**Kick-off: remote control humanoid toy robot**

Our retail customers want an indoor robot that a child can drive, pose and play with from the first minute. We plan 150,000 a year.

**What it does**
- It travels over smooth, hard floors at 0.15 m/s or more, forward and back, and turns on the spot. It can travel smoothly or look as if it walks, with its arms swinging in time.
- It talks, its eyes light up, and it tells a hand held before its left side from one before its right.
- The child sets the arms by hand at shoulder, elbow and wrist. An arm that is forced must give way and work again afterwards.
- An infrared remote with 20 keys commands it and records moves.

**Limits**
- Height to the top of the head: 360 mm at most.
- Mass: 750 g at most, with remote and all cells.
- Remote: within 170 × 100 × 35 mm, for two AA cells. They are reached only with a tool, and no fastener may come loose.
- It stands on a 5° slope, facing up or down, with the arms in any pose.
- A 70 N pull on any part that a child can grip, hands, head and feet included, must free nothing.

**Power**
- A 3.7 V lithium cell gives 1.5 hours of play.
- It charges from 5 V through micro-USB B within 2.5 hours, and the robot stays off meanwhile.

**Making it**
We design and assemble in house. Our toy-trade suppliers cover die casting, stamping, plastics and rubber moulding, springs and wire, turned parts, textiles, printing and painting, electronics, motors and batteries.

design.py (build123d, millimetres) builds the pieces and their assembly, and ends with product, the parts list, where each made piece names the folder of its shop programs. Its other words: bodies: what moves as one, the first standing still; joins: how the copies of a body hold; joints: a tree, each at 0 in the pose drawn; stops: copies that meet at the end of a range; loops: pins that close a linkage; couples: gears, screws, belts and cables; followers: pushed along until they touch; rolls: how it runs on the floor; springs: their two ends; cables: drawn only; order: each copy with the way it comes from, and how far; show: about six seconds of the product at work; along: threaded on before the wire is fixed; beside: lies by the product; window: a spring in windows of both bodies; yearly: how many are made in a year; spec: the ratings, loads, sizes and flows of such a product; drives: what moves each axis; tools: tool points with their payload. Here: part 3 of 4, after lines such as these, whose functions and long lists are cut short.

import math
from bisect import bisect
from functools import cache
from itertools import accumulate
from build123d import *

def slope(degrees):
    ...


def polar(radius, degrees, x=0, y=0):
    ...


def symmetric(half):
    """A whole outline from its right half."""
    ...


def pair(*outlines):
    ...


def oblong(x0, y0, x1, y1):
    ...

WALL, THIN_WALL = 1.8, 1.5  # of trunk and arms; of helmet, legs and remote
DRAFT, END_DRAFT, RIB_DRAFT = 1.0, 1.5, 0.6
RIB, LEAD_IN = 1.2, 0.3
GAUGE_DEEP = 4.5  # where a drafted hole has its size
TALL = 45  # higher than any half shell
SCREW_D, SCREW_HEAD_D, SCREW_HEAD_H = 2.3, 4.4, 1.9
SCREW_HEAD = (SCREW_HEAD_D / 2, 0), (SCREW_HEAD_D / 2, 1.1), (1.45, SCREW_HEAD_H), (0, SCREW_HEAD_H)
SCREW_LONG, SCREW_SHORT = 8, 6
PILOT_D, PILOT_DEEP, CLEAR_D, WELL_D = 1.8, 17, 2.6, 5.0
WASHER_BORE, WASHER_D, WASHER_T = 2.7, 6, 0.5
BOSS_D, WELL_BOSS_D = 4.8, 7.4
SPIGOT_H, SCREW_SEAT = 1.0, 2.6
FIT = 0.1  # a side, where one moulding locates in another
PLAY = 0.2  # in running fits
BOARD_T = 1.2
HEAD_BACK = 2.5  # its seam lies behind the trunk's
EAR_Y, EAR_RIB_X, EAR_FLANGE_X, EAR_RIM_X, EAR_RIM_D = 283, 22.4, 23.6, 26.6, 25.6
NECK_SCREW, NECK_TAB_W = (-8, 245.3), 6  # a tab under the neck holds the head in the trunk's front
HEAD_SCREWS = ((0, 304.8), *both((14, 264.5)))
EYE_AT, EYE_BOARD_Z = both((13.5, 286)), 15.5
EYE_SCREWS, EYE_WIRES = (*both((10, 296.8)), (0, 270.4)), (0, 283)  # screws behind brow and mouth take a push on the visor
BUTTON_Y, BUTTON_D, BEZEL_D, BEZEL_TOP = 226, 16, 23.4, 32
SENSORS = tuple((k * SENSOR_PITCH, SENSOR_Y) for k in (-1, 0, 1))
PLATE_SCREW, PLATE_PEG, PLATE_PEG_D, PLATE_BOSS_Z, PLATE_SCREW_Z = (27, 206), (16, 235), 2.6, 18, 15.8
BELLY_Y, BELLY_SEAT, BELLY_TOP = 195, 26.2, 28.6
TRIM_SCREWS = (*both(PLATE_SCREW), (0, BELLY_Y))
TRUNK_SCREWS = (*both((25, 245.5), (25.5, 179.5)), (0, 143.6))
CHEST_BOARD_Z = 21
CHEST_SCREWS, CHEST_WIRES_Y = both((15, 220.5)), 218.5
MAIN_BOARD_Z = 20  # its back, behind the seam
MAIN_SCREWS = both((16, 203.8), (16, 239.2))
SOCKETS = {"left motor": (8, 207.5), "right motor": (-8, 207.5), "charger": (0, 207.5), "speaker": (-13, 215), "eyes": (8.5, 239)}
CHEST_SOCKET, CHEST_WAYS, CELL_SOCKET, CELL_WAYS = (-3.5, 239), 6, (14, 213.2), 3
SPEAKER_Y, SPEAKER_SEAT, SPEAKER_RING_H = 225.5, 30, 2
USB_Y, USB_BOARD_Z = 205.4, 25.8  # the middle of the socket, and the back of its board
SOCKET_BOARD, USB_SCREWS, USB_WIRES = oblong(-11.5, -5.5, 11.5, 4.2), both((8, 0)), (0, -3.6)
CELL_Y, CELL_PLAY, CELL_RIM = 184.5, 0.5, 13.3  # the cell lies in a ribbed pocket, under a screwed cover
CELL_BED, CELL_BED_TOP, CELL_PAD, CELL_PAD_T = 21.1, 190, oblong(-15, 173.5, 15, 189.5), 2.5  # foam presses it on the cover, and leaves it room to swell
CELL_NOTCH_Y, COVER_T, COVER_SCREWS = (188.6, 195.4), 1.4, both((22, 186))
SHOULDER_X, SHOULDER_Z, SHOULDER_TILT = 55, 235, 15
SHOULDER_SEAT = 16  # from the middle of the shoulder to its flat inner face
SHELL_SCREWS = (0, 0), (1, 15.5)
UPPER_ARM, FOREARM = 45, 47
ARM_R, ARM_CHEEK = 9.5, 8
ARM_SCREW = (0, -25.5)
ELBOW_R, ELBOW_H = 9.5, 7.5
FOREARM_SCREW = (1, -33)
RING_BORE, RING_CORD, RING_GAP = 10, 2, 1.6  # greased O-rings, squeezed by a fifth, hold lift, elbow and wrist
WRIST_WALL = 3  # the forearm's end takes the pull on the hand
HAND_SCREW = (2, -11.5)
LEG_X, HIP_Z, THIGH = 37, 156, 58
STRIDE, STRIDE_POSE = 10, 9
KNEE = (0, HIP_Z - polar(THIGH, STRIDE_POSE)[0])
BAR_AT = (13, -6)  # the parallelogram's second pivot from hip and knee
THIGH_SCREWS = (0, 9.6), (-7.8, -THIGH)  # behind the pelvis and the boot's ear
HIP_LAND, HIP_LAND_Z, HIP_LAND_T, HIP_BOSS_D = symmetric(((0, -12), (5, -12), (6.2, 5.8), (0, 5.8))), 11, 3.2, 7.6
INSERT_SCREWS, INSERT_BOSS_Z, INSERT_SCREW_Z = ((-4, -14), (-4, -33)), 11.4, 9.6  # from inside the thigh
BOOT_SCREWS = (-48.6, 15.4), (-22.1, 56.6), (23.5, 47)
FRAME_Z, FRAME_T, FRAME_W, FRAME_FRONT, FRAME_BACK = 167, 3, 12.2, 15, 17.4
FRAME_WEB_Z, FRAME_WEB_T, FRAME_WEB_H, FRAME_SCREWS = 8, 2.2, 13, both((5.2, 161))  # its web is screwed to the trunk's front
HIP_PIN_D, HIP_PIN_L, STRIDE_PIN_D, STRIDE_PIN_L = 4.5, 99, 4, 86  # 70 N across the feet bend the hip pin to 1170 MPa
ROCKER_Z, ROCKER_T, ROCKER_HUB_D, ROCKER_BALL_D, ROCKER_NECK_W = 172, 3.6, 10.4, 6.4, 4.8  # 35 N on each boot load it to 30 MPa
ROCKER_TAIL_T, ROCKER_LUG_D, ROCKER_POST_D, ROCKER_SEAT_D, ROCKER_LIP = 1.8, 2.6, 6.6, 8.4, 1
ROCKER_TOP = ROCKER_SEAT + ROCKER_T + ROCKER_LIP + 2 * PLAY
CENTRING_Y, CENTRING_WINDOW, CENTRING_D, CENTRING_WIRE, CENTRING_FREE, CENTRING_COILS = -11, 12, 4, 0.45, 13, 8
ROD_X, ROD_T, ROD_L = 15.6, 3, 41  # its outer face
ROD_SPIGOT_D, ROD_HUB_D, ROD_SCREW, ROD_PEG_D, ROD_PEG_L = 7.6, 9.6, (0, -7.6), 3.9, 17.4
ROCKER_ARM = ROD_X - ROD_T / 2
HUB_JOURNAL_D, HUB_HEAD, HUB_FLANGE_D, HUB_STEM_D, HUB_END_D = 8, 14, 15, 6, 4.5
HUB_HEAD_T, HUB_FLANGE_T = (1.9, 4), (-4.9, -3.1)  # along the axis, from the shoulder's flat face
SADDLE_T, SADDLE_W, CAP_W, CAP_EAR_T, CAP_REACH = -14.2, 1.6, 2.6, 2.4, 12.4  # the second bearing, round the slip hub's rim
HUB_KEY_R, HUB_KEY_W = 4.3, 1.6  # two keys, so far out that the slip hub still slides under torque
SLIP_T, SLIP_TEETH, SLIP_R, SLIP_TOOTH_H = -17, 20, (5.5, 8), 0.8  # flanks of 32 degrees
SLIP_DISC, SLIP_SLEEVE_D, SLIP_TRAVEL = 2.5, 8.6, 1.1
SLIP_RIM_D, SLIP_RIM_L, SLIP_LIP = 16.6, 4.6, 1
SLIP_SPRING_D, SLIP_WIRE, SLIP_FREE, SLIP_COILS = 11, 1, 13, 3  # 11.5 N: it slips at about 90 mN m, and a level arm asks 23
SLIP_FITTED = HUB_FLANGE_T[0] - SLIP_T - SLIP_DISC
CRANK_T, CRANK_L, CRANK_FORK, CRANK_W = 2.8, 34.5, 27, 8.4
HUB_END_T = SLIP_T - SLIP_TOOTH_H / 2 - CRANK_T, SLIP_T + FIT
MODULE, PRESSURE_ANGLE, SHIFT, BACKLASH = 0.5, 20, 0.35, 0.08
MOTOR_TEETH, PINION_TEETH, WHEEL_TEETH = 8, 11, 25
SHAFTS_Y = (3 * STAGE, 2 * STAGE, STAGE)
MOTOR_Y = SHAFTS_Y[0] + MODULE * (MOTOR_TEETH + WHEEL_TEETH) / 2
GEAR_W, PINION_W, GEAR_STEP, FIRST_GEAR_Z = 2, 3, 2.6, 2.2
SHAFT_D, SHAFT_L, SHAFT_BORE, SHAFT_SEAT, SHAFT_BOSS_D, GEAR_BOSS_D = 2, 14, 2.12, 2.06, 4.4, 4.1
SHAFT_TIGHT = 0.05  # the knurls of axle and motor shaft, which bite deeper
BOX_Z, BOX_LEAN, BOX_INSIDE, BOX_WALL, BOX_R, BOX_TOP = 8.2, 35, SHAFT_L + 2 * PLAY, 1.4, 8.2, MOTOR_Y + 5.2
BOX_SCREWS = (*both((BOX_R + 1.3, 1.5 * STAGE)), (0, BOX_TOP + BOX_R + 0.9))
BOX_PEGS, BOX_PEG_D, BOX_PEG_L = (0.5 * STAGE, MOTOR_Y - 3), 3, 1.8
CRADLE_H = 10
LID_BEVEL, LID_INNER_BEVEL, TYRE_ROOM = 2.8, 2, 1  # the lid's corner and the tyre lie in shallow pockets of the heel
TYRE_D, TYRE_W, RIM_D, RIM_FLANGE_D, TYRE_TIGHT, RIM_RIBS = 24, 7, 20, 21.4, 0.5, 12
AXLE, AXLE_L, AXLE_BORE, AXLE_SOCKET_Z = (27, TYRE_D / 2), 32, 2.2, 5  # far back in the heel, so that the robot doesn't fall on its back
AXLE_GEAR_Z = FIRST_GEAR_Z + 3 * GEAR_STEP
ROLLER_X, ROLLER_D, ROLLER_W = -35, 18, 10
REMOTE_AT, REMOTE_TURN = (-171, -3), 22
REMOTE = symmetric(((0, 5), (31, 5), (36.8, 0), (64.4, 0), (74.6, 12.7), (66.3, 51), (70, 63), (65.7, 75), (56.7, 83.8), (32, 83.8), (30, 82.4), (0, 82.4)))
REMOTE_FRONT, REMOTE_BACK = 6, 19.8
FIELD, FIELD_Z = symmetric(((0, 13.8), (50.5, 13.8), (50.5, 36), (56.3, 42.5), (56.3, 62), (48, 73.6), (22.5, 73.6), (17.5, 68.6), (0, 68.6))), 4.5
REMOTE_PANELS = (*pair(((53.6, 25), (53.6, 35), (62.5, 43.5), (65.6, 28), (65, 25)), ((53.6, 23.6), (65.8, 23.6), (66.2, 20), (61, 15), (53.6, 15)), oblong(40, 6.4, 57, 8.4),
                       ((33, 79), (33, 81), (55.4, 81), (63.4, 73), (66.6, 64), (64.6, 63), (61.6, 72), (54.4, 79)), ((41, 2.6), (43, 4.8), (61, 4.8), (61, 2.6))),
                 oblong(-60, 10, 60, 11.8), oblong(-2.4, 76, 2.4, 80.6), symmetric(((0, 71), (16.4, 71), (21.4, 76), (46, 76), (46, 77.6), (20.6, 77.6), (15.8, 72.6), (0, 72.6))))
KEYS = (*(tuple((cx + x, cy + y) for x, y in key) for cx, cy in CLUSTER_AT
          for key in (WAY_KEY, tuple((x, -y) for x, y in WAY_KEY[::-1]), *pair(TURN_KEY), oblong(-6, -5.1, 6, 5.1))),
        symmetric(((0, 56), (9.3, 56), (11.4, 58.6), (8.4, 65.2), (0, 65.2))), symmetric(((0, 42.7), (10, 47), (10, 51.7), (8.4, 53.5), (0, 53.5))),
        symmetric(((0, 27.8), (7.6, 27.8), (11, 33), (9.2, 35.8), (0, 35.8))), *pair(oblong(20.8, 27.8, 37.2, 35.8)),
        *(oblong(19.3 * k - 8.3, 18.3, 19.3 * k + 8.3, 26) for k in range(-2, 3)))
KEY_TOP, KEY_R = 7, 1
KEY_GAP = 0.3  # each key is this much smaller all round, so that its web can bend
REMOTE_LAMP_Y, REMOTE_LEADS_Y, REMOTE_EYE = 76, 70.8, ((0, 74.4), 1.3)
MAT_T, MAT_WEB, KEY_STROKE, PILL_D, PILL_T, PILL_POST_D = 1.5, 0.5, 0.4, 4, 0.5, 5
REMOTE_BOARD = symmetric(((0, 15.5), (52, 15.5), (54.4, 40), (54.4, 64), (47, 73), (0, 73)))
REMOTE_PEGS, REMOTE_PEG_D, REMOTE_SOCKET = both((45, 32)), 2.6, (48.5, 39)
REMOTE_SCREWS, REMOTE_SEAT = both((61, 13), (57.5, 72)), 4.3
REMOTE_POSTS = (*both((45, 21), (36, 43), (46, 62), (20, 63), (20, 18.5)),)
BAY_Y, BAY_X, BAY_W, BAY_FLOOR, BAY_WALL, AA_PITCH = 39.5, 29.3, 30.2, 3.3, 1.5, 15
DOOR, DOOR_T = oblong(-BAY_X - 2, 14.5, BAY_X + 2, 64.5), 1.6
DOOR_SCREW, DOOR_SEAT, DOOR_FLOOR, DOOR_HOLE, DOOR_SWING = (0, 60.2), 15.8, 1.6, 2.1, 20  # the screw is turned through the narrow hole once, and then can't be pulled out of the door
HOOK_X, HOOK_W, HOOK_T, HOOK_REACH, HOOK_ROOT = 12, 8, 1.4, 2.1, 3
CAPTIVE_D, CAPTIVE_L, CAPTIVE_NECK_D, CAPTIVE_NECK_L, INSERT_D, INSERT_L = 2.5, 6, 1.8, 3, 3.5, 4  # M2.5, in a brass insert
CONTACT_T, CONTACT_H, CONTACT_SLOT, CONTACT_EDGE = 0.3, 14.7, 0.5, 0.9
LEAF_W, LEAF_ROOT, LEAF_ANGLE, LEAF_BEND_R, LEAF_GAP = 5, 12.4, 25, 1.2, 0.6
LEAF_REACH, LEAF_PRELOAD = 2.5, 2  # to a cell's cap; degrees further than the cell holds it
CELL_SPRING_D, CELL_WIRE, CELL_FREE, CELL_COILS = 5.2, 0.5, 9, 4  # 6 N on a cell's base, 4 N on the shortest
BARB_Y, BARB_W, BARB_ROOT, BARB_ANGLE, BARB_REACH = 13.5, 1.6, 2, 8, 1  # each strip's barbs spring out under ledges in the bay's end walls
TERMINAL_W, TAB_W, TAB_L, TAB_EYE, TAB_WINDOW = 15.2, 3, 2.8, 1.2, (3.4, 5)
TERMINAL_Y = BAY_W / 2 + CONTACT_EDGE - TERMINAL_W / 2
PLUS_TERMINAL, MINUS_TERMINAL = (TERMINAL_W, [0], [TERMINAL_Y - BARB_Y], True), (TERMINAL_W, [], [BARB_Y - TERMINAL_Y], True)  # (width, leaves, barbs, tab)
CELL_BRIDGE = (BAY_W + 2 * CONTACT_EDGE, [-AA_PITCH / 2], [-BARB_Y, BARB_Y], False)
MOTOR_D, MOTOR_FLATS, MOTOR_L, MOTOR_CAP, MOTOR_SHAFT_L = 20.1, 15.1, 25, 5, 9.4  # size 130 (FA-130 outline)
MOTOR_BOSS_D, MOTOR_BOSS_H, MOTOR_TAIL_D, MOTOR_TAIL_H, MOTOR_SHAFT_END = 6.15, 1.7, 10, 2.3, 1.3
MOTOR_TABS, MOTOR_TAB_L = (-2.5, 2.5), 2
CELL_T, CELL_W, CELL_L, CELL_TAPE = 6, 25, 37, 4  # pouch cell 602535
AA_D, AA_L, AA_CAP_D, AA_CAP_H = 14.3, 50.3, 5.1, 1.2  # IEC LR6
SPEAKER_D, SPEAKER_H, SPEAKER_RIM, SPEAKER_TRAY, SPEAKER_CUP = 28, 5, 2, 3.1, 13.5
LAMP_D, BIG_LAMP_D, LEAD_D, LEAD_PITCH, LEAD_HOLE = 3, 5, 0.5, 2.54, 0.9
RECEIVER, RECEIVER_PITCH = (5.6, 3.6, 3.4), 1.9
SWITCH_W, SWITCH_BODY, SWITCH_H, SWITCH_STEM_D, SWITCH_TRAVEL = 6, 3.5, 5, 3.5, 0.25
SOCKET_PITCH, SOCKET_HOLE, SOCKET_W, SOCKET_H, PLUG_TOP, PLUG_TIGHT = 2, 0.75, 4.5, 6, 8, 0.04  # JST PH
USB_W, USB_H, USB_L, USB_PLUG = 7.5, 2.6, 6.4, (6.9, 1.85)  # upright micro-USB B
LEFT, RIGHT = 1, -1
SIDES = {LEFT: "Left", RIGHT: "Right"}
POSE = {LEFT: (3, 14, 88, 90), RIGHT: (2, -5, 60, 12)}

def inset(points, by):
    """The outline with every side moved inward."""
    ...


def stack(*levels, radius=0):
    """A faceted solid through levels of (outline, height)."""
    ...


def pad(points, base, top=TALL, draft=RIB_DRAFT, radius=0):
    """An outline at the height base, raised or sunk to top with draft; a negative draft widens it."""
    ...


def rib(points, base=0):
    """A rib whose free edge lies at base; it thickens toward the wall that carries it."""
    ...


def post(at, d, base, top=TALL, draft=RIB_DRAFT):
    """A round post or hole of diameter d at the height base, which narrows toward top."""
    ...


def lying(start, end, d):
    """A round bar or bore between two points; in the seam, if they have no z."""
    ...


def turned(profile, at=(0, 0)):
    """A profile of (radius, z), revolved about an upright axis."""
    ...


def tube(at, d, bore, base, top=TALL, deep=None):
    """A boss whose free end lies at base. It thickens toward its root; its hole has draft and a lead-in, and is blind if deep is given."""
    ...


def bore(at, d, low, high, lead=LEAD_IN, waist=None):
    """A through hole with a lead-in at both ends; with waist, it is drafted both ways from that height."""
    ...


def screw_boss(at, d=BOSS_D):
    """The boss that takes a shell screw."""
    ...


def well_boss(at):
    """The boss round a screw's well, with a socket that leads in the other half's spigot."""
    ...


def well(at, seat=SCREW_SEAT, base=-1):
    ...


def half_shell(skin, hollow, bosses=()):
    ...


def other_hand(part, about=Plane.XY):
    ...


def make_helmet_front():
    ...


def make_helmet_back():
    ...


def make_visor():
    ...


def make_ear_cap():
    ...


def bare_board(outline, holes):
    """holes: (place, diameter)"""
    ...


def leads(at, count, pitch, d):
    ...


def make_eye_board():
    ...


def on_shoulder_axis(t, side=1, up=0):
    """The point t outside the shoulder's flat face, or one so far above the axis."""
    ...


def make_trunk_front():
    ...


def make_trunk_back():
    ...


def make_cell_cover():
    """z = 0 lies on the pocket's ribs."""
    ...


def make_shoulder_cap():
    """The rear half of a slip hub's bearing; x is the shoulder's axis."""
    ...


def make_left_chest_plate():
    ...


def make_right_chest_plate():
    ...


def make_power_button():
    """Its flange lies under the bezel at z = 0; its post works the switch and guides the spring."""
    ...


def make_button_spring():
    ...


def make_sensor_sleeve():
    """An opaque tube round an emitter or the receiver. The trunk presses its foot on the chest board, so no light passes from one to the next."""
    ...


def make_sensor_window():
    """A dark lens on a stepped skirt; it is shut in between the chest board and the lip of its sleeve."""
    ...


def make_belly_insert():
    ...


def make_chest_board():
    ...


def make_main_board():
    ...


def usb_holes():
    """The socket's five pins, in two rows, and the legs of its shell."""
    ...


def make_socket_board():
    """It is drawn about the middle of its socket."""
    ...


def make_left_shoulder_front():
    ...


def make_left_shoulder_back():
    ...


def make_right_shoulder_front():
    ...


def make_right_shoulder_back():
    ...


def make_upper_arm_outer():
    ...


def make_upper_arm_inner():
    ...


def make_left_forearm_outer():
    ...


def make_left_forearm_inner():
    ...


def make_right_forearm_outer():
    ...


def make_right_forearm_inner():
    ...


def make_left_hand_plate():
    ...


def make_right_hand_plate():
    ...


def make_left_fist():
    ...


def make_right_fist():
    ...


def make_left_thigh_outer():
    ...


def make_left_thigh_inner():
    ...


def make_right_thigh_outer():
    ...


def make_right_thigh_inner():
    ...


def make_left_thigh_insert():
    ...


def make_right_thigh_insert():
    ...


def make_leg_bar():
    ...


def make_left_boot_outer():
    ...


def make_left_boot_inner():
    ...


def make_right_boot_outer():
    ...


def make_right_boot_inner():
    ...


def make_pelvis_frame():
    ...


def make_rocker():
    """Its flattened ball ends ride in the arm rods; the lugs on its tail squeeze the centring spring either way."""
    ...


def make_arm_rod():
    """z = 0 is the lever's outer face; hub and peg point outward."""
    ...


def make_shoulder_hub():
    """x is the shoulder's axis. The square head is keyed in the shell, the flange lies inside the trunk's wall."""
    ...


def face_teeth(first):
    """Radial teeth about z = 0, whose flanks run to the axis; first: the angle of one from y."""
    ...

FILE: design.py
def make_slip_hub():
    """Its rim runs in the shoulder's second bearing. Its sleeve meets the hub's flange at the end of its travel."""
    end, r, lip = SLIP_T - HUB_FLANGE_T[0] + SLIP_TRAVEL, SLIP_RIM_D / 2, -SLIP_RIM_L - SLIP_LIP
    with BuildPart() as hub:
        with BuildSketch(Plane.XZ):
            Polygon((0, -SLIP_TOOTH_H / 2), (r - FIT / 2, -SLIP_TOOTH_H / 2), (r, -SLIP_RIM_L), (r + 0.5, -SLIP_RIM_L), (r + 0.5, lip), (r - RIB, lip), (r - RIB - FIT, -SLIP_DISC), (0, -SLIP_DISC), align=None)
        revolve(axis=Axis.Z)
        add([post((0, 0), SLIP_SLEEVE_D + FIT, -SLIP_DISC, end), *face_teeth(180 / SLIP_TEETH)])
        add([post((0, 0), HUB_STEM_D + PLAY - FIT / 2, 0, end, -RIB_DRAFT),
             pad(oblong(-HUB_KEY_W / 2 - FIT, -HUB_KEY_R - PLAY, HUB_KEY_W / 2 + FIT, HUB_KEY_R + PLAY), 0, end, -RIB_DRAFT)], mode=Mode.SUBTRACT)
    return hub.part


def make_crank():
    with BuildPart() as crank:
        with BuildSketch(Plane.XY.offset(-SLIP_TOOTH_H / 2)):
            Circle(SLIP_R[1] + 0.5)
            Polygon(*symmetric(((0, 0), (6.5, 0), (CRANK_W / 2, -CRANK_FORK + 5), (CRANK_W / 2, 1 - CRANK_L), (CRANK_W / 2 - 1, -CRANK_L), (0, -CRANK_L)))[::-1], align=None)
            with Locations((0, -CRANK_L)):
                SlotOverall(2 * (CRANK_L - CRANK_FORK), ROD_PEG_D, rotation=90, mode=Mode.SUBTRACT)
        extrude(amount=-CRANK_T)
        add(face_teeth(0))
        add(bore((0, 0), HUB_END_D + PLAY, -SLIP_TOOTH_H / 2 - CRANK_T, -SLIP_TOOTH_H / 2, 0.1), mode=Mode.SUBTRACT)
    return crank.part


def coil(d, wire, length):
    with BuildPart() as spring:
        with BuildSketch():
            Circle(d / 2)
            Circle(d / 2 - wire, mode=Mode.SUBTRACT)
        extrude(amount=length)
    return spring.part


def make_slip_spring():
    return coil(SLIP_SPRING_D, SLIP_WIRE, SLIP_FITTED)


def rocker_angle(stride):
    return -math.degrees(math.asin((ROCKER_Z - HIP_Z) * slope(stride) / ROCKER_ARM))


def centring_fitted():
    lug = Vector((CENTRING_WINDOW + ROCKER_LUG_D) / 2, CENTRING_Y).rotate(Axis.Z, rocker_angle(STRIDE_POSE))
    return lug.X - ROCKER_LUG_D / 2 + CENTRING_WINDOW / 2


def make_centring_spring():
    return coil(CENTRING_D, CENTRING_WIRE, centring_fitted())


def pin(d, length):
    with BuildPart() as part:
        Cylinder(d / 2, length, align=(Align.CENTER, Align.CENTER, Align.MIN))
        chamfer(part.edges().filter_by(GeomType.CIRCLE), d / 10)
    return part.part


def make_hip_pin():
    return pin(HIP_PIN_D, HIP_PIN_L)


def make_stride_pin():
    return pin(STRIDE_PIN_D, STRIDE_PIN_L)


def in_gearbox(y):
    return polar(y, 90 + BOX_LEAN, *AXLE)


@cache
def gear_outline(teeth, shift, first):
    """Involute teeth; first: the angle of one."""
    pitch, alpha = MODULE * teeth / 2, math.radians(PRESSURE_ANGLE)
    base, root, tip = pitch * math.cos(alpha), pitch + MODULE * (shift - 1.25), pitch + MODULE * (shift + (0.9 if shift > 0 else 1))
    thick = MODULE * (math.pi / 2 + 2 * shift * math.tan(alpha)) - BACKLASH / 2

    def half(r):
        a = math.acos(min(base / r, 1))
        return math.degrees(thick / (2 * pitch) + math.tan(alpha) - alpha - math.tan(a) + a)

    start = max(root, base + 0.04)
    flank = start, (start + tip) / 2, tip
    with BuildSketch() as outline:
        with BuildLine():
            for k in range(teeth):
                at = first + k * 360 / teeth
                up, down = ([polar(r, at + s * half(r)) for r in flank] for s in (-1, 1))
                foot, heel, following = (polar(root, a) for a in (at - half(start), at + half(start), at + 360 / teeth - half(start)))
                Line(foot, up[0])
                ThreePointArc(*up)
                Line(up[-1], down[-1])
                ThreePointArc(*down)
                Polyline(down[0], heel, following)
        make_face()
    return outline.sketch


def make_motor_pinion():
    with BuildPart() as pinion:
        extrude(gear_outline(MOTOR_TEETH, SHIFT, -90), PINION_W + 0.6)
        add(bore((0, 0), SHAFT_D - SHAFT_TIGHT, 0, PINION_W + 0.6, 0.15), mode=Mode.SUBTRACT)
    return pinion.part


def gear_wheel():
    return gear_outline(WHEEL_TEETH, -SHIFT, 90 + 180 / WHEEL_TEETH)


def make_compound_gear():
    with BuildPart() as gear:
        extrude(gear_wheel(), GEAR_W)
        extrude(Pos(0, 0, GEAR_W) * gear_outline(PINION_TEETH, SHIFT, -90), PINION_W)
        add(bore((0, 0), SHAFT_BORE, 0, GEAR_W + PINION_W, 0.15), mode=Mode.SUBTRACT)
    return gear.part


def make_axle_gear():
    with BuildPart() as gear:
        extrude(gear_wheel(), GEAR_W)
        add(post((0, 0), GEAR_BOSS_D, 0, -GEAR_STEP))
        add(bore((0, 0), SHAFT_D - SHAFT_TIGHT, -GEAR_STEP, GEAR_W, 0.15), mode=Mode.SUBTRACT)
    return gear.part


def gear_seats():
    """Each shaft's y, with the two ends of the gear on it."""
    seats = [(y, z := FIRST_GEAR_Z + k * GEAR_STEP, z + GEAR_W + PINION_W) for k, y in enumerate(SHAFTS_Y)]
    return [*seats, (0, AXLE_GEAR_Z - GEAR_STEP, AXLE_GEAR_Z + GEAR_W)]


def motor_outline(grow):
    with BuildSketch() as outline:
        Circle(MOTOR_D / 2 + grow)
        Rectangle(MOTOR_FLATS + 2 * grow, 2 * MOTOR_D, mode=Mode.INTERSECT)
    return outline.sketch


def box_outline(shrink=0):
    with BuildSketch() as outline:
        with Locations((0, BOX_TOP / 2)):
            SlotCenterToCenter(BOX_TOP, 2 * (BOX_R - shrink), rotation=90)
    return outline.sketch


def make_gearbox_base():
    with BuildPart() as base:
        with BuildSketch():
            add(box_outline())
            with Locations(*BOX_SCREWS):
                Circle(BOSS_D / 2 + 0.3)
            with Locations((0, MOTOR_Y)):
                add(motor_outline(BOX_WALL + PLAY))
        extrude(amount=-BOX_WALL)
        extrude(Pos(0, MOTOR_Y, -BOX_WALL) * motor_outline(BOX_WALL + PLAY), -CRADLE_H, taper=RIB_DRAFT)
        extrude(Pos(0, MOTOR_Y, -BOX_WALL - CRADLE_H) * motor_outline(PLAY), CRADLE_H, taper=RIB_DRAFT, mode=Mode.SUBTRACT)
        add([tube((0, y), GEAR_BOSS_D, SHAFT_SEAT if y else AXLE_BORE, low - PLAY, 0) for y, low, _ in gear_seats()])
        add([post((0, 0), AXLE_BORE, -BOX_WALL, 0, 0), bore((0, MOTOR_Y), MOTOR_BOSS_D + 1.5 * FIT, -BOX_WALL, 0)], mode=Mode.SUBTRACT)
        add([post(at, CLEAR_D, -BOX_WALL, 0, 0) for at in BOX_SCREWS], mode=Mode.SUBTRACT)
    return base.part


def make_gearbox_lid():
    top, deep, mouth = BOX_INSIDE + BOX_WALL, SCREW_LONG - BOX_WALL + 0.6, PILOT_D / 2 + GAUGE_DEEP * slope(RIB_DRAFT)
    with BuildPart() as lid:
        extrude(box_outline(), top, taper=RIB_DRAFT)
        chamfer(lid.edges().group_by(Axis.Z)[-1], LID_BEVEL)
        add([post(at, BOSS_D + 0.4, 0, deep + BOX_WALL) for at in BOX_SCREWS])
        with BuildPart(mode=Mode.SUBTRACT) as room:
            extrude(box_outline(BOX_WALL - 0.3), BOX_INSIDE, taper=RIB_DRAFT)
            chamfer(room.edges().group_by(Axis.Z)[-1], LID_INNER_BEVEL)
            *_, bevel_foot, _, bevel_top = room.edges().group_by(Axis.Z)
            fillet(bevel_foot + bevel_top, BOX_WALL)
        add([tube((0, y), GEAR_BOSS_D, SHAFT_SEAT if y else AXLE_BORE, high + PLAY, BOX_INSIDE) for y, _, high in gear_seats()])
        add([post((0, y), BOX_PEG_D, top, top + BOX_PEG_L, 2) for y in BOX_PEGS])
        add([turned([(0, 0), (mouth + LEAD_IN, 0), (mouth, LEAD_IN), (mouth - deep * slope(RIB_DRAFT), deep), (0, deep)], at) for at in BOX_SCREWS], mode=Mode.SUBTRACT)
    return lid.part


def make_axle():
    return pin(SHAFT_D, AXLE_L)


def make_wheel():
    """z = 0 is the middle of the tread; the flange faces the gearbox."""
    r, half, hub = RIM_D / 2, TYRE_W / 2, SHAFT_BOSS_D / 2 + 0.3
    end = BOX_Z - BOX_WALL - 2 * PLAY
    with BuildPart() as wheel:
        with BuildSketch(Plane.XZ):
            Polygon((0, -half - 1), (hub - FIT, -half - 1), (hub, half - 0.8), (r - 1.6, half - 0.8), (r - 1.4, -half), (r - LEAD_IN, -half), (r, LEAD_IN - half), (r, half),
                    (RIM_FLANGE_D / 2, half), (RIM_FLANGE_D / 2, half + 0.9), (hub, half + 0.9), (hub, end), (0, end), align=None)
        revolve(axis=Axis.Z)
        add([post(polar(r - 0.4, k * 360 / RIM_RIBS), 1.4, half, 1 - half) for k in range(RIM_RIBS)])  # they key the tyre
        add(bore((0, 0), SHAFT_D - SHAFT_TIGHT, -half - 1, end), mode=Mode.SUBTRACT)
    return wheel.part


def make_tyre():
    with BuildPart() as tyre:
        Cylinder(TYRE_D / 2, TYRE_W)
        fillet(tyre.edges().filter_by(GeomType.CIRCLE), 1)
        Cylinder((RIM_D - TYRE_TIGHT) / 2, TYRE_W, mode=Mode.SUBTRACT)
    return tyre.part


def make_roller():
    r, half, hub = ROLLER_D / 2, ROLLER_W / 2, SHAFT_BOSS_D / 2 + 0.2
    quarter = [(hub, half), (hub + FIT, 0.8), (r - 1.8, 0.8), (r - 1.6, half - 0.4), (r - 0.5, half - 0.4), (r - FIT, half - 0.9)]
    with BuildPart() as roller:
        with BuildSketch(Plane.XZ):
            Polygon((0, half), *quarter, (r, 0), *((x, -z) for x, z in quarter[::-1]), (0, -half), align=None)
        revolve(axis=Axis.Z)
        add(bore((0, 0), SHAFT_D + PLAY, -half, half), mode=Mode.SUBTRACT)
    return roller.part


def middle(outline):
    return tuple(Face(Wire.make_polygon(outline)).center())[:2]


def remote_openings():
    return lying((0, REMOTE_LAMP_Y + 2), (0, REMOTE_LAMP_Y + 10), BIG_LAMP_D + PLAY)


def remote_body(high, bevel_h, bevel_w, draft):
    """A half of the case, with a bevel round its face and round corners."""
    with BuildPart() as half:
        add(stack((REMOTE, 0), (inset(REMOTE, draft), high - bevel_h), (inset(REMOTE, bevel_w), high)))
        fillet([edge for edge in half.edges() if abs(edge.tangent_at().Z) > 0.1 and abs(edge.center().X) > 1], 1)
    return half.part


@cache
def remote_front_skin():
    with BuildPart() as skin:
        add(remote_body(REMOTE_FRONT, 2, 1.6, FIT))
        add(pad(FIELD, FIELD_Z, REMOTE_FRONT + 1, -25), mode=Mode.SUBTRACT)
        add([pad(o, REMOTE_FRONT, REMOTE_FRONT + 0.6, 25) for o in REMOTE_PANELS])
        add([pad(key, BOARD_T + MAT_T - 0.3, REMOTE_FRONT, 0, KEY_R + KEY_GAP) for key in KEYS], mode=Mode.SUBTRACT)
        add(post(*REMOTE_EYE, BOARD_T + MAT_T, draft=-RIB_DRAFT), mode=Mode.SUBTRACT)
    return skin.part


@cache
def remote_front_hollow():
    with BuildPart() as hollow:
        add(stack((inset(REMOTE, THIN_WALL), -0.5), (inset(REMOTE, THIN_WALL + FIT), REMOTE_FRONT - 2.5), (inset(REMOTE, 2.4), REMOTE_FRONT - THIN_WALL)))
        add(pad(inset(FIELD, -1.6), BOARD_T + MAT_T, REMOTE_FRONT, -25), mode=Mode.SUBTRACT)
        add([*(screw_boss(at) for at in REMOTE_SCREWS), *(post(at, REMOTE_PEG_D, 0, draft=-RIB_DRAFT) for at in REMOTE_PEGS)], mode=Mode.SUBTRACT)
        add(remote_openings())
    return hollow.part


def make_remote_front():
    return half_shell(remote_front_skin(), remote_front_hollow(), REMOTE_SCREWS)


def bay(grow=0):
    return inset(oblong(-BAY_X, BAY_Y - BAY_W / 2, BAY_X, BAY_Y + BAY_W / 2), -grow)


def hooks(start, end, grow=0):
    """The outlines of the door's two hooks, from and to so far from its lower edge."""
    return pair(oblong(HOOK_X - HOOK_W / 2 - grow, DOOR[0][1] + start, HOOK_X + HOOK_W / 2 + grow, DOOR[0][1] + end))


@cache
def remote_back_skin():
    reach, lid, lip = BAY_W / 2 + CONTACT_EDGE + FIT, REMOTE_BACK - DOOR_T, CONTACT_SLOT + 1.5
    divider = [(x - BAY_X, BAY_Y + y) for x, y in ((-1, -0.7), (CONTACT_SLOT, -0.7), (CONTACT_SLOT, -1.8), (lip, -1.8), (lip, 1.8), (CONTACT_SLOT, 1.8), (CONTACT_SLOT, 0.7), (-1, 0.7))]
    with BuildPart() as skin:
        add(remote_body(REMOTE_BACK, 5, 4, 0.3))
        add([pad(inset(DOOR, -FIT), lid, draft=-DRAFT, radius=3), *(pad(o, lid - BAY_WALL - 0.5, lid, -DRAFT) for o in hooks(-FIT / 2, 2 * HOOK_ROOT, 2 * PLAY))], mode=Mode.SUBTRACT)
        add([pad(o, BAY_FLOOR, draft=-RIB_DRAFT) for o in (bay(), *pair(oblong(BAY_X - CONTACT_SLOT, BAY_Y - reach, BAY_X, BAY_Y + reach)))], mode=Mode.SUBTRACT)
        add(pad(divider, BAY_FLOOR, lid - 2))
        add([pad(oblong(-BAY_X, y - TAB_WINDOW[1] / 2, TAB_WINDOW[0] - BAY_X, y + TAB_WINDOW[1] / 2), 1, BAY_FLOOR, 0) for y in (BAY_Y - TERMINAL_Y, BAY_Y + TERMINAL_Y)], mode=Mode.SUBTRACT)
        add([post(DOOR_SCREW, WELL_BOSS_D + 3 * PLAY, DOOR_SEAT, draft=-RIB_DRAFT), post(DOOR_SCREW, INSERT_D, DOOR_SEAT - INSERT_L - 1.2, DOOR_SEAT, 0)], mode=Mode.SUBTRACT)
        add([well(at, REMOTE_SEAT) for at in REMOTE_SCREWS], mode=Mode.SUBTRACT)
    return skin.part


@cache
def remote_back_hollow():
    ledge, half = BAY_FLOOR + barb_tip() + PLAY, BARB_W / 2 + LEAF_GAP
    with BuildPart() as hollow:
        add(stack((inset(REMOTE, THIN_WALL), -0.5), (inset(REMOTE, THIN_WALL + 0.3), REMOTE_BACK - 5.6), (inset(REMOTE, 4.7), REMOTE_BACK - THIN_WALL)))
        add([rib(inset(DOOR, -BAY_WALL), REMOTE_BACK - DOOR_T - BAY_WALL), rib(bay(BAY_WALL + 0.6), BAY_FLOOR - BAY_WALL)], mode=Mode.SUBTRACT)
        add([post(DOOR_SCREW, d, base, draft=-RIB_DRAFT) for d, base in ((WELL_BOSS_D + 3, DOOR_SEAT - BAY_WALL), (WELL_BOSS_D + 2 * PLAY, DOOR_SEAT - INSERT_L - 1.2 - RIB))], mode=Mode.SUBTRACT)
        add([*(well_boss(at) for at in REMOTE_SCREWS), *(post(at, 2.6, 0, draft=-RIB_DRAFT) for at in REMOTE_POSTS)], mode=Mode.SUBTRACT)
        add([pad(o, 1, ledge) for y in (BAY_Y - BARB_Y, BAY_Y + BARB_Y) for o in pair(oblong(BAY_X - LEAD_IN, y - half, BAY_X + 2 * BAY_WALL, y + half))])
        add([pad(o, DOOR_SEAT, REMOTE_BACK - THIN_WALL) for o in hooks(-HOOK_REACH - 1, 1, 2 * PLAY)])
        add(remote_openings())
    return hollow.part


def make_remote_back():
    return other_hand(half_shell(remote_back_skin(), remote_back_hollow()))


def make_cell_door():
    """z = 0 is its inner face. It hooks in at its lower edge, and is swung shut."""
    foot = DOOR_SEAT + DOOR_T - REMOTE_BACK
    with BuildPart() as door:
        add([pad(DOOR, 0, DOOR_T, DRAFT, 3), post(DOOR_SCREW, WELL_BOSS_D, 0, foot), *(pad(o, 0, -HOOK_T, 5) for o in hooks(-HOOK_REACH, HOOK_ROOT))])
        add([post(DOOR_SCREW, WELL_D, foot + DOOR_FLOOR, draft=-RIB_DRAFT), post(DOOR_SCREW, DOOR_HOLE, foot, 0, 0)], mode=Mode.SUBTRACT)
    return door.part


def make_door_screw():
    with BuildPart() as screw:
        with BuildSketch(Plane.XZ):
            Polygon((0, -CAPTIVE_L), (CAPTIVE_D / 2 - LEAD_IN, -CAPTIVE_L), (CAPTIVE_D / 2, LEAD_IN - CAPTIVE_L), (CAPTIVE_D / 2, -CAPTIVE_NECK_L), (CAPTIVE_NECK_D / 2, -CAPTIVE_NECK_L),
                    (CAPTIVE_NECK_D / 2, 0), *SCREW_HEAD, align=None)
        revolve(axis=Axis.Z)
        add(cross_recess(), mode=Mode.SUBTRACT)
    return screw.part


def make_door_insert():
    return coil(INSERT_D, (INSERT_D - CAPTIVE_D) / 2, -INSERT_L)


def pill_places():
    return [Pos(*middle(key), KEY_STROKE) for key in KEYS]

def make_key_pill():
    with BuildPart() as pill:
        add(post((0, 0), PILL_D, 0, PILL_T, 0))
    return pill.part


def key_pockets(key):
    """They core a key out on both sides of its post."""
    (x, y), room = middle(key), pad(inset(key, KEY_GAP + RIB), 0, KEY_TOP - BOARD_T - WALL, 0)
    size = room.bounding_box().size
    half_x, half_y = (PILL_POST_D / 2 + PLAY, TALL) if size.X > size.Y else (TALL, PILL_POST_D / 2 + PLAY)
    return room.cut(pad(oblong(x - half_x, y - half_y, x + half_x, y + half_y), -1, draft=0)).solids()


def make_key_mat():
    """z = 0 lies on the board. Each key stands on a thin web, over a post into which its carbon pill is moulded."""
    top, (x, y) = KEY_TOP - BOARD_T, REMOTE_SOCKET
    with BuildPart() as mat:
        add(pad(REMOTE_BOARD, 0, MAT_T, 0))
        add([stack((inset(key, KEY_GAP), MAT_T), (inset(key, KEY_GAP + FIT), top - 0.4), (inset(key, KEY_GAP + 0.4), top), radius=KEY_R) for key in KEYS])
        add([pad(inset(key, -0.45), 0, MAT_T - MAT_WEB, 0, KEY_R) for key in KEYS], mode=Mode.SUBTRACT)
        add([pocket for key in KEYS for pocket in key_pockets(key)], mode=Mode.SUBTRACT)
        add([post(middle(key), PILL_POST_D, KEY_STROKE, MAT_T, 0) for key in KEYS])
        add([place * make_key_pill() for place in pill_places()], mode=Mode.SUBTRACT)
        add([*(post(at, REMOTE_PEG_D + PLAY, 0, MAT_T, 0) for at in REMOTE_PEGS), post((-x, y), 2 * SOCKET_PITCH + 1, 0, MAT_T, 0)], mode=Mode.SUBTRACT)
    return mat.part


def make_remote_board():
    return bare_board(REMOTE_BOARD, [*((at, REMOTE_PEG_D + PLAY) for at in REMOTE_PEGS), *leads((0, REMOTE_LEADS_Y), 2, LEAD_PITCH, LEAD_HOLE), *leads(REMOTE_SOCKET, 2, SOCKET_PITCH, SOCKET_HOLE)])


def tongue_length(angle, reach):
    """The straight part of a contact's leaf or barb."""
    a = math.radians(angle)
    return (reach - LEAF_BEND_R * (1 - math.cos(a))) / math.sin(a)


def barb_tip():
    a = math.radians(BARB_ANGLE)
    return BARB_ROOT + (LEAF_BEND_R + CONTACT_T) * math.sin(a) + tongue_length(BARB_ANGLE, BARB_REACH) * math.cos(a)


def tongues(leaves, barbs):
    """(x, width, root, angle, reach, way): a leaf runs down and toward the cells, a barb up and toward the wall."""
    return [*((x, LEAF_W, LEAF_ROOT, LEAF_ANGLE, LEAF_REACH, -1) for x in leaves), *((x, BARB_W, BARB_ROOT, BARB_ANGLE, BARB_REACH, 1) for x in barbs)]


def tongue_window(x, width, root, angle, reach, way):
    """Its first two corners lie past the tongue's tip."""
    flat = math.radians(angle) * (LEAF_BEND_R + CONTACT_T / 2) + tongue_length(angle, reach)
    return oblong(x - width / 2 - LEAF_GAP, root + way * (flat + LEAF_GAP), x + width / 2 + LEAF_GAP, root - way * LEAF_GAP)


def contact(width, leaves, barbs, tab):
    """A strip that snaps into the slots of the cell bay."""
    with BuildPart() as strip:
        with BuildSketch():
            Polygon(*oblong(-width / 2, 0, width / 2, CONTACT_H), align=None)
            if tab:
                Polygon(*oblong(-TAB_W / 2, -TAB_L, TAB_W / 2, 0), align=None)
                with Locations((0, -TAB_L / 2)):
                    Circle(TAB_EYE / 2, mode=Mode.SUBTRACT)
        extrude(amount=CONTACT_T)
        for tongue in tongues(leaves, barbs):
            x, wide, root, angle, reach, way = tongue
            add(pad(tongue_window(*tongue), 0, CONTACT_T, 0), mode=Mode.SUBTRACT)
            with BuildSketch(Plane.YZ.offset(x)):
                with BuildLine():
                    start, faces = root - way * LEAF_GAP, []
                    for z, r in zip((0, CONTACT_T)[::way], (LEAF_BEND_R, LEAF_BEND_R + CONTACT_T)):
                        Line((start, z), (root, z))
                        bend = JernArc((root, z), (way, 0), r, -angle)
                        faces.append(PolarLine(bend @ 1, tongue_length(angle, reach), direction=bend % 1))
                    Line(faces[0] @ 1, faces[1] @ 1)
                    Line((start, 0), (start, CONTACT_T))
                make_face()
            extrude(amount=wide / 2, both=True)
    return strip.part


def make_plus_terminal():
    return contact(*PLUS_TERMINAL)


def make_minus_terminal():
    return contact(*MINUS_TERMINAL)


def make_cell_bridge():
    return contact(*CELL_BRIDGE)


def cell_fitted():
    return 2 * (BAY_X - CONTACT_T) - LEAF_REACH - AA_L


def make_cell_spring():
    return coil(CELL_SPRING_D, CELL_WIRE, cell_fitted())


def cross_recess():
    return [pad(oblong(-x, -y, x, y), SCREW_HEAD_H - 1, SCREW_HEAD_H, 0) for x, y in ((1.15, 0.25), (0.25, 1.15))]


@cache
def make_screw(length):
    with BuildPart() as screw:
        with BuildSketch(Plane.XZ):
            Polygon((0, -length), (0.25, -length), (SCREW_D / 2, 1.84 - length), (SCREW_D / 2, 0), *SCREW_HEAD, align=None)
        revolve(axis=Axis.Z)
        add(cross_recess(), mode=Mode.SUBTRACT)
    return screw.part


def make_washer():
    return coil(WASHER_D, (WASHER_D - WASHER_BORE) / 2, WASHER_T)


def make_friction_ring():
    with BuildPart() as ring:
        Torus((RING_BORE + RING_CORD) / 2, RING_CORD / 2)
    return ring.part


@cache
def make_dowel(d, length):
    return pin(d, length)


def make_motor():
    with BuildPart() as motor:
        extrude(motor_outline(0), MOTOR_CAP - MOTOR_L)
        fillet(motor.faces().sort_by(Axis.Z)[-1].edges(), 0.9)
        extrude(Pos(0, 0, MOTOR_CAP - MOTOR_L) * motor_outline(-0.3), -MOTOR_CAP)
        add([post((0, 0), MOTOR_BOSS_D, 0, MOTOR_BOSS_H, 0), post((0, 0), MOTOR_TAIL_D, -MOTOR_L, -MOTOR_L - MOTOR_TAIL_H, 0)])
        add(post((0, 0), SHAFT_D + 0.04, -MOTOR_L - MOTOR_TAIL_H, MOTOR_BOSS_H, 0), mode=Mode.SUBTRACT)
        with Locations(*((MOTOR_FLATS / 2, y, MOTOR_CAP / 2 - MOTOR_L) for y in MOTOR_TABS)):
            Box(2 * MOTOR_TAB_L, 0.4, 1.8)  # solder tags
    return motor.part


def make_motor_shaft():
    with BuildPart() as shaft:
        add(post((0, 0), SHAFT_D, -MOTOR_L - MOTOR_TAIL_H - MOTOR_SHAFT_END, MOTOR_SHAFT_L, 0))
        chamfer(shaft.edges().group_by(Axis.Z)[-1], 0.2)
    return shaft.part


def make_cell():
    with BuildPart() as cell:
        with Locations((-CELL_TAPE / 2, 0, CELL_T / 2)):
            Box(CELL_L - CELL_TAPE, CELL_W, CELL_T)
        fillet(cell.edges().filter_by(Axis.X), CELL_T * 0.3)
        with Locations(((CELL_L - CELL_TAPE) / 2, 0, CELL_T / 2)):
            Box(CELL_TAPE, CELL_W - 1.5, CELL_T * 0.8)  # protection board under tape
    return cell.part


def make_cell_pad():
    with BuildPart() as foam:
        add(pad(CELL_PAD, 0, CELL_PAD_T, 0))
    return foam.part


def make_aa_cell():
    with BuildPart() as cell:
        add(post((0, 0), AA_D, 0, AA_L - AA_CAP_H, 0))
        chamfer(cell.edges().filter_by(GeomType.CIRCLE), 0.4)
        add(post((0, 0), AA_CAP_D, AA_L - AA_CAP_H, AA_L, 0))
    return cell.part


def make_speaker():
    """The rim's front lies on z = 0, the magnet points to -z."""
    r, cup = SPEAKER_D / 2, SPEAKER_CUP / 2
    with BuildPart() as speaker:
        with BuildSketch(Plane.XZ):
            Polygon((0, -0.8), (3, -1.1), (5, -2), (r - SPEAKER_RIM, -0.6), (r - SPEAKER_RIM, 0), (r, 0), (r, -1.1), (r - 2.3, -1.1), (r - 2.6, -SPEAKER_TRAY),
                    (cup, -SPEAKER_TRAY), (cup, -SPEAKER_H), (0, -SPEAKER_H), align=None)
        revolve(axis=Axis.Z)
        with Locations((0, -cup - 2.2, -SPEAKER_TRAY - 0.3)):
            Box(5, 3.4, 0.6)  # solder pads
    return speaker.part


def lamp_body(d):
    high = 1.72 * d
    with BuildPart() as lamp:
        add(post((0, 0), d, 0, high, 0))
        fillet(lamp.edges().sort_by(Axis.Z)[-1], d / 2 - 0.1)
        add(post((0, 0), d + 0.8, 0, 1, 0))
    return lamp.part


def legs(count, pitch, d=LEAD_D):
    return [post(at, d, -BOARD_T - 1, 0.2, 0) for at, _ in leads((0, 0), count, pitch, d)]


@cache
def make_lamp():
    with BuildPart() as lamp:
        add([lamp_body(LAMP_D), *legs(2, LEAD_PITCH)])
    return lamp.part


def make_remote_emitter():
    """It lies along y beside the board; its leads turn up into it."""
    drop = REMOTE_LEADS_Y - REMOTE_LAMP_Y
    with BuildPart() as lamp:
        add(lamp_body(BIG_LAMP_D).rotate(Axis.X, -90))
        for (x, _), _ in leads((0, 0), 2, LEAD_PITCH, LEAD_D):
            add([pad(oblong(x - LEAD_D / 2, drop - LEAD_D / 2, x + LEAD_D / 2, 0.2), -LEAD_D, 0, 0),
                 pad(oblong(x - LEAD_D / 2, drop - LEAD_D / 2, x + LEAD_D / 2, drop + LEAD_D / 2), 0, BOARD_T, 0)])
    return lamp.part


def make_receiver():
    with BuildPart() as receiver:
        Box(*RECEIVER, align=(Align.CENTER, Align.CENTER, Align.MIN))
        with Locations((0, 0, RECEIVER[2])):
            Sphere(1.5)
        add(legs(3, RECEIVER_PITCH))
    return receiver.part


def make_switch():
    with BuildPart() as switch:
        Box(SWITCH_W, SWITCH_W, SWITCH_BODY, align=(Align.CENTER, Align.CENTER, Align.MIN))
        add(post((0, 0), SWITCH_STEM_D + PLAY, SWITCH_BODY - 1 - SWITCH_TRAVEL, SWITCH_BODY, 0), mode=Mode.SUBTRACT)
        with GridLocations(7.4, 4.5, 2, 2):
            Box(1.6, 0.7, 0.3, align=(Align.CENTER, Align.CENTER, Align.MIN))
    return switch.part


def make_switch_stem():
    with BuildPart() as stem:
        add(post((0, 0), SWITCH_STEM_D, SWITCH_BODY - 1, SWITCH_H, 0))
    return stem.part


def plug_outline(ways):
    """With the key that stops a wrong way round."""
    x, y = (ways - 1) * SOCKET_PITCH / 2 + 1.45, SOCKET_W / 2 - 0.5
    return (-x, -y), (-0.5, -y), (-0.5, -y - 0.5), (0.5, -y - 0.5), (0.5, -y), (x, -y), (x, y), (-x, y)


@cache
def make_socket(ways):
    with BuildPart() as socket:
        Box((ways - 1) * SOCKET_PITCH + 3.9, SOCKET_W, SOCKET_H, align=(Align.CENTER, Align.CENTER, Align.MIN))
        add(pad(plug_outline(ways), 1.5, SOCKET_H, 0), mode=Mode.SUBTRACT)
        add(legs(ways, SOCKET_PITCH))
    return socket.part


@cache
def make_plug(ways):
    with BuildPart() as plug:
        add(pad(inset(plug_outline(ways), -PLUG_TIGHT / 2), 1.5, PLUG_TOP, 0))
    return plug.part


def make_usb_socket():
    with BuildPart() as socket:
        Box(USB_W, USB_H, USB_L, align=(Align.CENTER, Align.CENTER, Align.MIN))
        with Locations((0, 0, USB_L)):
            Box(*USB_PLUG, 7, mode=Mode.SUBTRACT)
        with Locations((0, 0.3, USB_L - 2.3)):
            Box(5, 0.6, 3)  # tongue
        add([post(at, 0.6 * d, -BOARD_T - 0.5, 0.2, 0) for at, d in usb_holes()])
    return socket.part


TRUNK = Plane.XZ.location
SIDEWAYS = Plane.YZ.location
FLIP = Rot(0, 180, 0)
HEAD = TRUNK * Pos(0, 0, -HEAD_BACK)
BACK = TRUNK * FLIP
EYES = HEAD * Pos(0, 0, EYE_BOARD_Z - BOARD_T)
CHEST = TRUNK * Pos(0, 0, CHEST_BOARD_Z - BOARD_T)
BUTTON_SPRING = TRUNK * Pos(0, BUTTON_Y, CHEST_BOARD_Z + SWITCH_BODY)
MAIN = TRUNK * Pos(0, 0, -MAIN_BOARD_Z)
USB = BACK * Pos(0, USB_Y, USB_BOARD_Z - BOARD_T)
COVER = TRUNK * Pos(0, 0, -CELL_RIM)
FRAME = Pos(0, 0, FRAME_Z)
ROCKER = Pos(0, 0, ROCKER_Z) * Rot(0, 0, rocker_angle(STRIDE_POSE))
CENTRING = FRAME * Pos(-CENTRING_WINDOW / 2, CENTRING_Y, CENTRING_D / 2) * Rot(0, 90, 0)
HANDSET = Pos(REMOTE_AT) * Rot(0, 0, REMOTE_TURN) * TRUNK
SENDER = HANDSET * Pos(0, 0, BOARD_T) * FLIP
DOOR_NUT = HANDSET * FLIP * Pos(*DOOR_SCREW, DOOR_SEAT)
CELL_SEATS = [HANDSET * Pos(s * (BAY_X - CONTACT_T), BAY_Y + s * AA_PITCH / 2, -BAY_FLOOR - AA_D / 2) * Rot(0, -s * 90, 0) for s in (1, -1)]
CRANK_MIDDLE = SLIP_T - (SLIP_TOOTH_H + CRANK_T) / 2


def on_board(board, at):
    return board * Pos(*at, BOARD_T)


def two_way_places():
    return [*(on_board(MAIN, at) for at in SOCKETS.values()), on_board(SENDER, REMOTE_SOCKET)]


def outward(side):
    """Turns a piece that serves both sides so that its z points away from the robot's middle."""
    return Pos() if side == LEFT else FLIP


def peg_in_crank(stride):
    """Where the left arm rod's peg meets the crank: along the shoulder's axis, out from it, and the crank's angle forward."""
    x, z = on_shoulder_axis(CRANK_MIDDLE)
    up, ahead = polar(ROD_L, stride, HIP_Z)
    peg_x = x + (z - HIP_Z - ROD_L) * slope(SHOULDER_TILT)
    along, rise = tuple(Vector(peg_x - x, up - z).rotate(Axis.Z, -SHOULDER_TILT))[:2]
    return along, math.hypot(rise, ahead), math.degrees(math.atan2(ahead, -rise))


@cache
def arm(side):
    """The places of an arm's links."""
    teeth, lift, elbow, wrist = POSE[side]
    swing = side * peg_in_crank(STRIDE_POSE)[2]
    tilted = Pos(side * SHOULDER_X, 0, SHOULDER_Z) * Rot(0, -side * SHOULDER_TILT, 0)
    shoulder = tilted * Rot(-swing - teeth * 360 / SLIP_TEETH, 0, 0)
    facing = Rot(0, 0, 90 - 90 * side) * TRUNK
    hub = shoulder * facing * Pos(-SHOULDER_SEAT, 0)
    upper = shoulder * Rot(0, -side * lift, 0) * SIDEWAYS
    fore = upper * Pos(0, -UPPER_ARM) * Rot(0, 0, -elbow)
    cap = tilted * Rot(0, 0, 90 - 90 * side) * Pos(SADDLE_T - SHOULDER_SEAT, 0) * Rot(-90 * side, 0, 0)
    return {"cap": cap, "crank": tilted * Rot(-swing, 0, 0) * facing * Pos(SLIP_T - SHOULDER_SEAT, 0) * Rot(0, 90, 0), "shell": shoulder * facing, "hub": hub,
            "slip": hub * Pos(SLIP_T, 0) * Rot(0, -90, 0), "spring": hub * Pos(HUB_FLANGE_T[0], 0) * Rot(0, -90, 0), "end": hub * Pos(HUB_END_T[0], 0) * Rot(0, -90, 0),
            "upper": upper, "fore": fore, "hand": fore * Pos(0, -FOREARM) * Rot(0, side * wrist, 0)}


@cache
def leg(side):
    """The places of a leg's links and of its drive."""
    hip, swing = Pos(side * LEG_X, 0, HIP_Z) * SIDEWAYS, Rot(0, 0, side * STRIDE_POSE)
    boot = hip * swing * Pos(0, -THIGH) * swing.inverse() * Pos(0, -KNEE[1])
    axle = boot * Pos(AXLE) * Rot(0, 0, BOX_LEAN) * outward(side)
    box = axle * Pos(0, 0, BOX_Z)
    return {"thigh": hip * swing, "rod": hip * swing * outward(side) * Pos(0, 0, ROD_X - LEG_X), "bar": hip * Pos(BAR_AT) * swing, "boot": boot, "wheel": axle, "box": box,
            "motor": box * Pos(0, MOTOR_Y, -BOX_WALL) * Rot(0, 0, 90 + 90 * side), "roller": boot * Pos(ROLLER_X, ROLLER_D / 2)}


def driven(place, spots, toward, seat=SCREW_SEAT):
    """Screws whose heads lie on the side toward (+z or -z) of a seam."""
    return [place * Pos(*at, toward * seat) * outward(toward) for at in spots]


LONG_SCREWS = {"head": driven(HEAD, HEAD_SCREWS, -1), "trunk": driven(TRUNK, TRUNK_SCREWS, -1), "trim": driven(TRUNK, TRIM_SCREWS, -1, -PLATE_SCREW_Z),
               "remote": driven(HANDSET, REMOTE_SCREWS, -1, REMOTE_SEAT), "neck": driven(TRUNK, [NECK_SCREW], -1, HEAD_BACK),
               "frame": driven(TRUNK, FRAME_SCREWS, -1, FRAME_WEB_T - FRAME_WEB_Z)}
SHORT_SCREWS = {"eye board": driven(EYES, EYE_SCREWS, -1, 0), "chest board": driven(CHEST, CHEST_SCREWS, -1, 0), "main board": driven(MAIN, MAIN_SCREWS, 1, BOARD_T),
                "rocker": driven(FRAME, [(0, 0)], 1, ROCKER_TOP + WASHER_T), "socket board": driven(USB, USB_SCREWS, -1, 0), "cover": driven(COVER, COVER_SCREWS, 1, COVER_T)}
for s in SIDES:
    LONG_SCREWS |= {(s, "shell"): driven(arm(s)["shell"], SHELL_SCREWS, -s), (s, "end"): driven(arm(s)["end"], [(0, 0)], 1, WASHER_T),
                    (s, "upper"): driven(arm(s)["upper"], [ARM_SCREW], -s), (s, "fore"): driven(arm(s)["fore"], [(0, 0), FOREARM_SCREW], -s),
                    (s, "hand"): driven(arm(s)["hand"], [HAND_SCREW], -s), (s, "thigh"): driven(leg(s)["thigh"], THIGH_SCREWS, -s),
                    (s, "insert"): driven(leg(s)["thigh"], INSERT_SCREWS, -s, -INSERT_SCREW_Z), (s, "cap"): driven(arm(s)["cap"], [(0, CAP_REACH), (0, -CAP_REACH)], 1, CAP_EAR_T),
                    (s, "rod"): driven(leg(s)["thigh"], [ROD_SCREW], s, HIP_LAND_T - HIP_LAND_Z), (s, "boot"): driven(leg(s)["boot"], BOOT_SCREWS, -s),
                    (s, "box"): driven(leg(s)["box"], BOX_SCREWS, -1, BOX_WALL)}


def contact_place(side, y):
    return HANDSET * Plane((side * BAY_X, BAY_Y + y, -BAY_FLOOR), x_dir=(0, side, 0), z_dir=(-side, 0, 0)).location


if __name__ == "__main__":
    assembly = Compound(children=[
        HEAD * make_helmet_front(),  # Helmet front-1
        HEAD * make_helmet_back(),  # Helmet back-1
        HEAD * make_visor(),  # Visor-1
        *[Pos(s * EAR_FLANGE_X, HEAD_BACK, EAR_Y) * Rot(0, s * 90, 0) * make_ear_cap() for s in SIDES],  # Ear cap
        EYES * make_eye_board(),  # Eye board-1
        *[on_board(EYES, at) * make_lamp() for at in EYE_AT],  # Eye lamp
        TRUNK * make_trunk_front(),  # Trunk front-1
        TRUNK * make_trunk_back(),  # Trunk back-1
        TRUNK * make_left_chest_plate(),  # Left chest plate-1
        TRUNK * make_right_chest_plate(),  # Right chest plate-1
        TRUNK * Pos(0, BUTTON_Y, BEZEL_TOP - WALL) * make_power_button(),  # Power button-1
        BUTTON_SPRING * make_button_spring(),  # Button spring-1
        *[on_board(CHEST, at) * make_sensor_sleeve() for at in SENSORS],  # Sensor sleeve
        *[on_board(CHEST, at) * make_sensor_window() for at in SENSORS],  # Sensor window
        TRUNK * Pos(0, BELLY_Y, BELLY_SEAT) * make_belly_insert(),  # Belly insert-1
        CHEST * make_chest_board(),  # Chest board-1
        *[on_board(CHEST, at) * make_lamp() for at in SENSORS[::2]],  # Gesture emitter
        on_board(CHEST, SENSORS[1]) * make_receiver(),  # Infrared receiver-1
        on_board(CHEST, (0, BUTTON_Y)) * make_switch(),  # Power switch-1
        on_board(CHEST, (0, BUTTON_Y)) * make_switch_stem(),  # Power switch stem-1
        MAIN * make_main_board(),  # Main board-1
        *[p * make_socket(2) for p in two_way_places()],  # Two way socket
        *[p * make_plug(2) for p in two_way_places()],  # Two way plug
        on_board(MAIN, CELL_SOCKET) * make_socket(CELL_WAYS),  # Three way socket-1
        on_board(MAIN, CELL_SOCKET) * make_plug(CELL_WAYS),  # Three way plug-1
        on_board(MAIN, CHEST_SOCKET) * make_socket(CHEST_WAYS),  # Six way socket-1
        on_board(MAIN, CHEST_SOCKET) * make_plug(CHEST_WAYS),  # Six way plug-1
        USB * make_socket_board(),  # Socket board-1
        on_board(USB, (0, 0)) * make_usb_socket(),  # USB socket-1
        BACK * Pos(0, SPEAKER_Y, SPEAKER_SEAT) * make_speaker(),  # Speaker-1
        COVER * Pos(0, CELL_Y, -CELL_T) * make_cell(),  # Lithium cell-1
        TRUNK * Pos(0, 0, -CELL_BED) * make_cell_pad(),  # Cell pad-1
        COVER * make_cell_cover(),  # Cell cover-1
        FRAME * make_pelvis_frame(),  # Pelvis frame-1
        Pos(-HIP_PIN_L / 2, 0, HIP_Z) * SIDEWAYS * make_hip_pin(),  # Hip pin-1
        Pos(-STRIDE_PIN_L / 2, BAR_AT[0], HIP_Z + BAR_AT[1]) * SIDEWAYS * make_stride_pin(),  # Stride pin-1
        ROCKER * make_rocker(),  # Rocker-1
        CENTRING * make_centring_spring(),  # Centring spring-1
        *[p * make_washer() for p in (arm(LEFT)["end"], arm(RIGHT)["end"], FRAME * Pos(0, 0, ROCKER_TOP))],  # Washer
        *[arm(s)["crank"] * make_crank() for s in SIDES],  # Crank
        *[arm(s)["slip"] * make_slip_hub() for s in SIDES],  # Slip hub
        *[arm(s)["spring"] * make_slip_spring() for s in SIDES],  # Slip spring
        *[arm(s)["hub"] * make_shoulder_hub() for s in SIDES],  # Shoulder hub
        *[arm(s)["cap"] * make_shoulder_cap() for s in SIDES],  # Shoulder cap
        arm(LEFT)["shell"] * make_left_shoulder_front(),  # Left shoulder front-1
        arm(LEFT)["shell"] * make_left_shoulder_back(),  # Left shoulder back-1
        arm(RIGHT)["shell"] * make_right_shoulder_front(),  # Right shoulder front-1
        arm(RIGHT)["shell"] * make_right_shoulder_back(),  # Right shoulder back-1
        *[arm(s)["upper"] * outward(s) * make_upper_arm_outer() for s in SIDES],  # Upper arm outer
        *[arm(s)["upper"] * outward(s) * make_upper_arm_inner() for s in SIDES],  # Upper arm inner
        *[arm(s)["shell"] * Pos(0, 0, s * (ARM_CHEEK + RING_GAP / 2)) * make_friction_ring() for s in SIDES],  # Lift ring
        *[arm(s)["fore"] * Pos(0, 0, s * (ELBOW_H + RING_GAP / 2)) * make_friction_ring() for s in SIDES],  # Elbow ring
        *[arm(s)["hand"] * Pos(0, WRIST_WALL + RING_GAP / 2) * Rot(90, 0, 0) * make_friction_ring() for s in SIDES],  # Wrist ring
        arm(LEFT)["fore"] * make_left_forearm_outer(),  # Left forearm outer-1
        arm(LEFT)["fore"] * make_left_forearm_inner(),  # Left forearm inner-1
        arm(RIGHT)["fore"] * make_right_forearm_outer(),  # Right forearm outer-1
        arm(RIGHT)["fore"] * make_right_forearm_inner(),  # Right forearm inner-1
        arm(LEFT)["hand"] * make_left_hand_plate(),  # Left hand plate-1
        arm(LEFT)["hand"] * make_left_fist(),  # Left fist-1
        arm(RIGHT)["hand"] * make_right_hand_plate(),  # Right hand plate-1
        arm(RIGHT)["hand"] * make_right_fist(),  # Right fist-1
        *[leg(s)["rod"] * make_arm_rod() for s in SIDES],  # Arm rod
        *[leg(s)["bar"] * make_leg_bar() for s in SIDES],  # Leg bar
        leg(LEFT)["thigh"] * make_left_thigh_outer(),  # Left thigh outer-1
        leg(LEFT)["thigh"] * make_left_thigh_inner(),  # Left thigh inner-1
        leg(LEFT)["thigh"] * make_left_thigh_insert(),  # Left thigh insert-1
        leg(RIGHT)["thigh"] * make_right_thigh_outer(),  # Right thigh outer-1
        leg(RIGHT)["thigh"] * make_right_thigh_inner(),  # Right thigh inner-1
        leg(RIGHT)["thigh"] * make_right_thigh_insert(),  # Right thigh insert-1
        leg(LEFT)["boot"] * make_left_boot_outer(),  # Left boot outer-1
        leg(LEFT)["boot"] * make_left_boot_inner(),  # Left boot inner-1
        leg(RIGHT)["boot"] * make_right_boot_outer(),  # Right boot outer-1
        leg(RIGHT)["boot"] * make_right_boot_inner(),  # Right boot inner-1
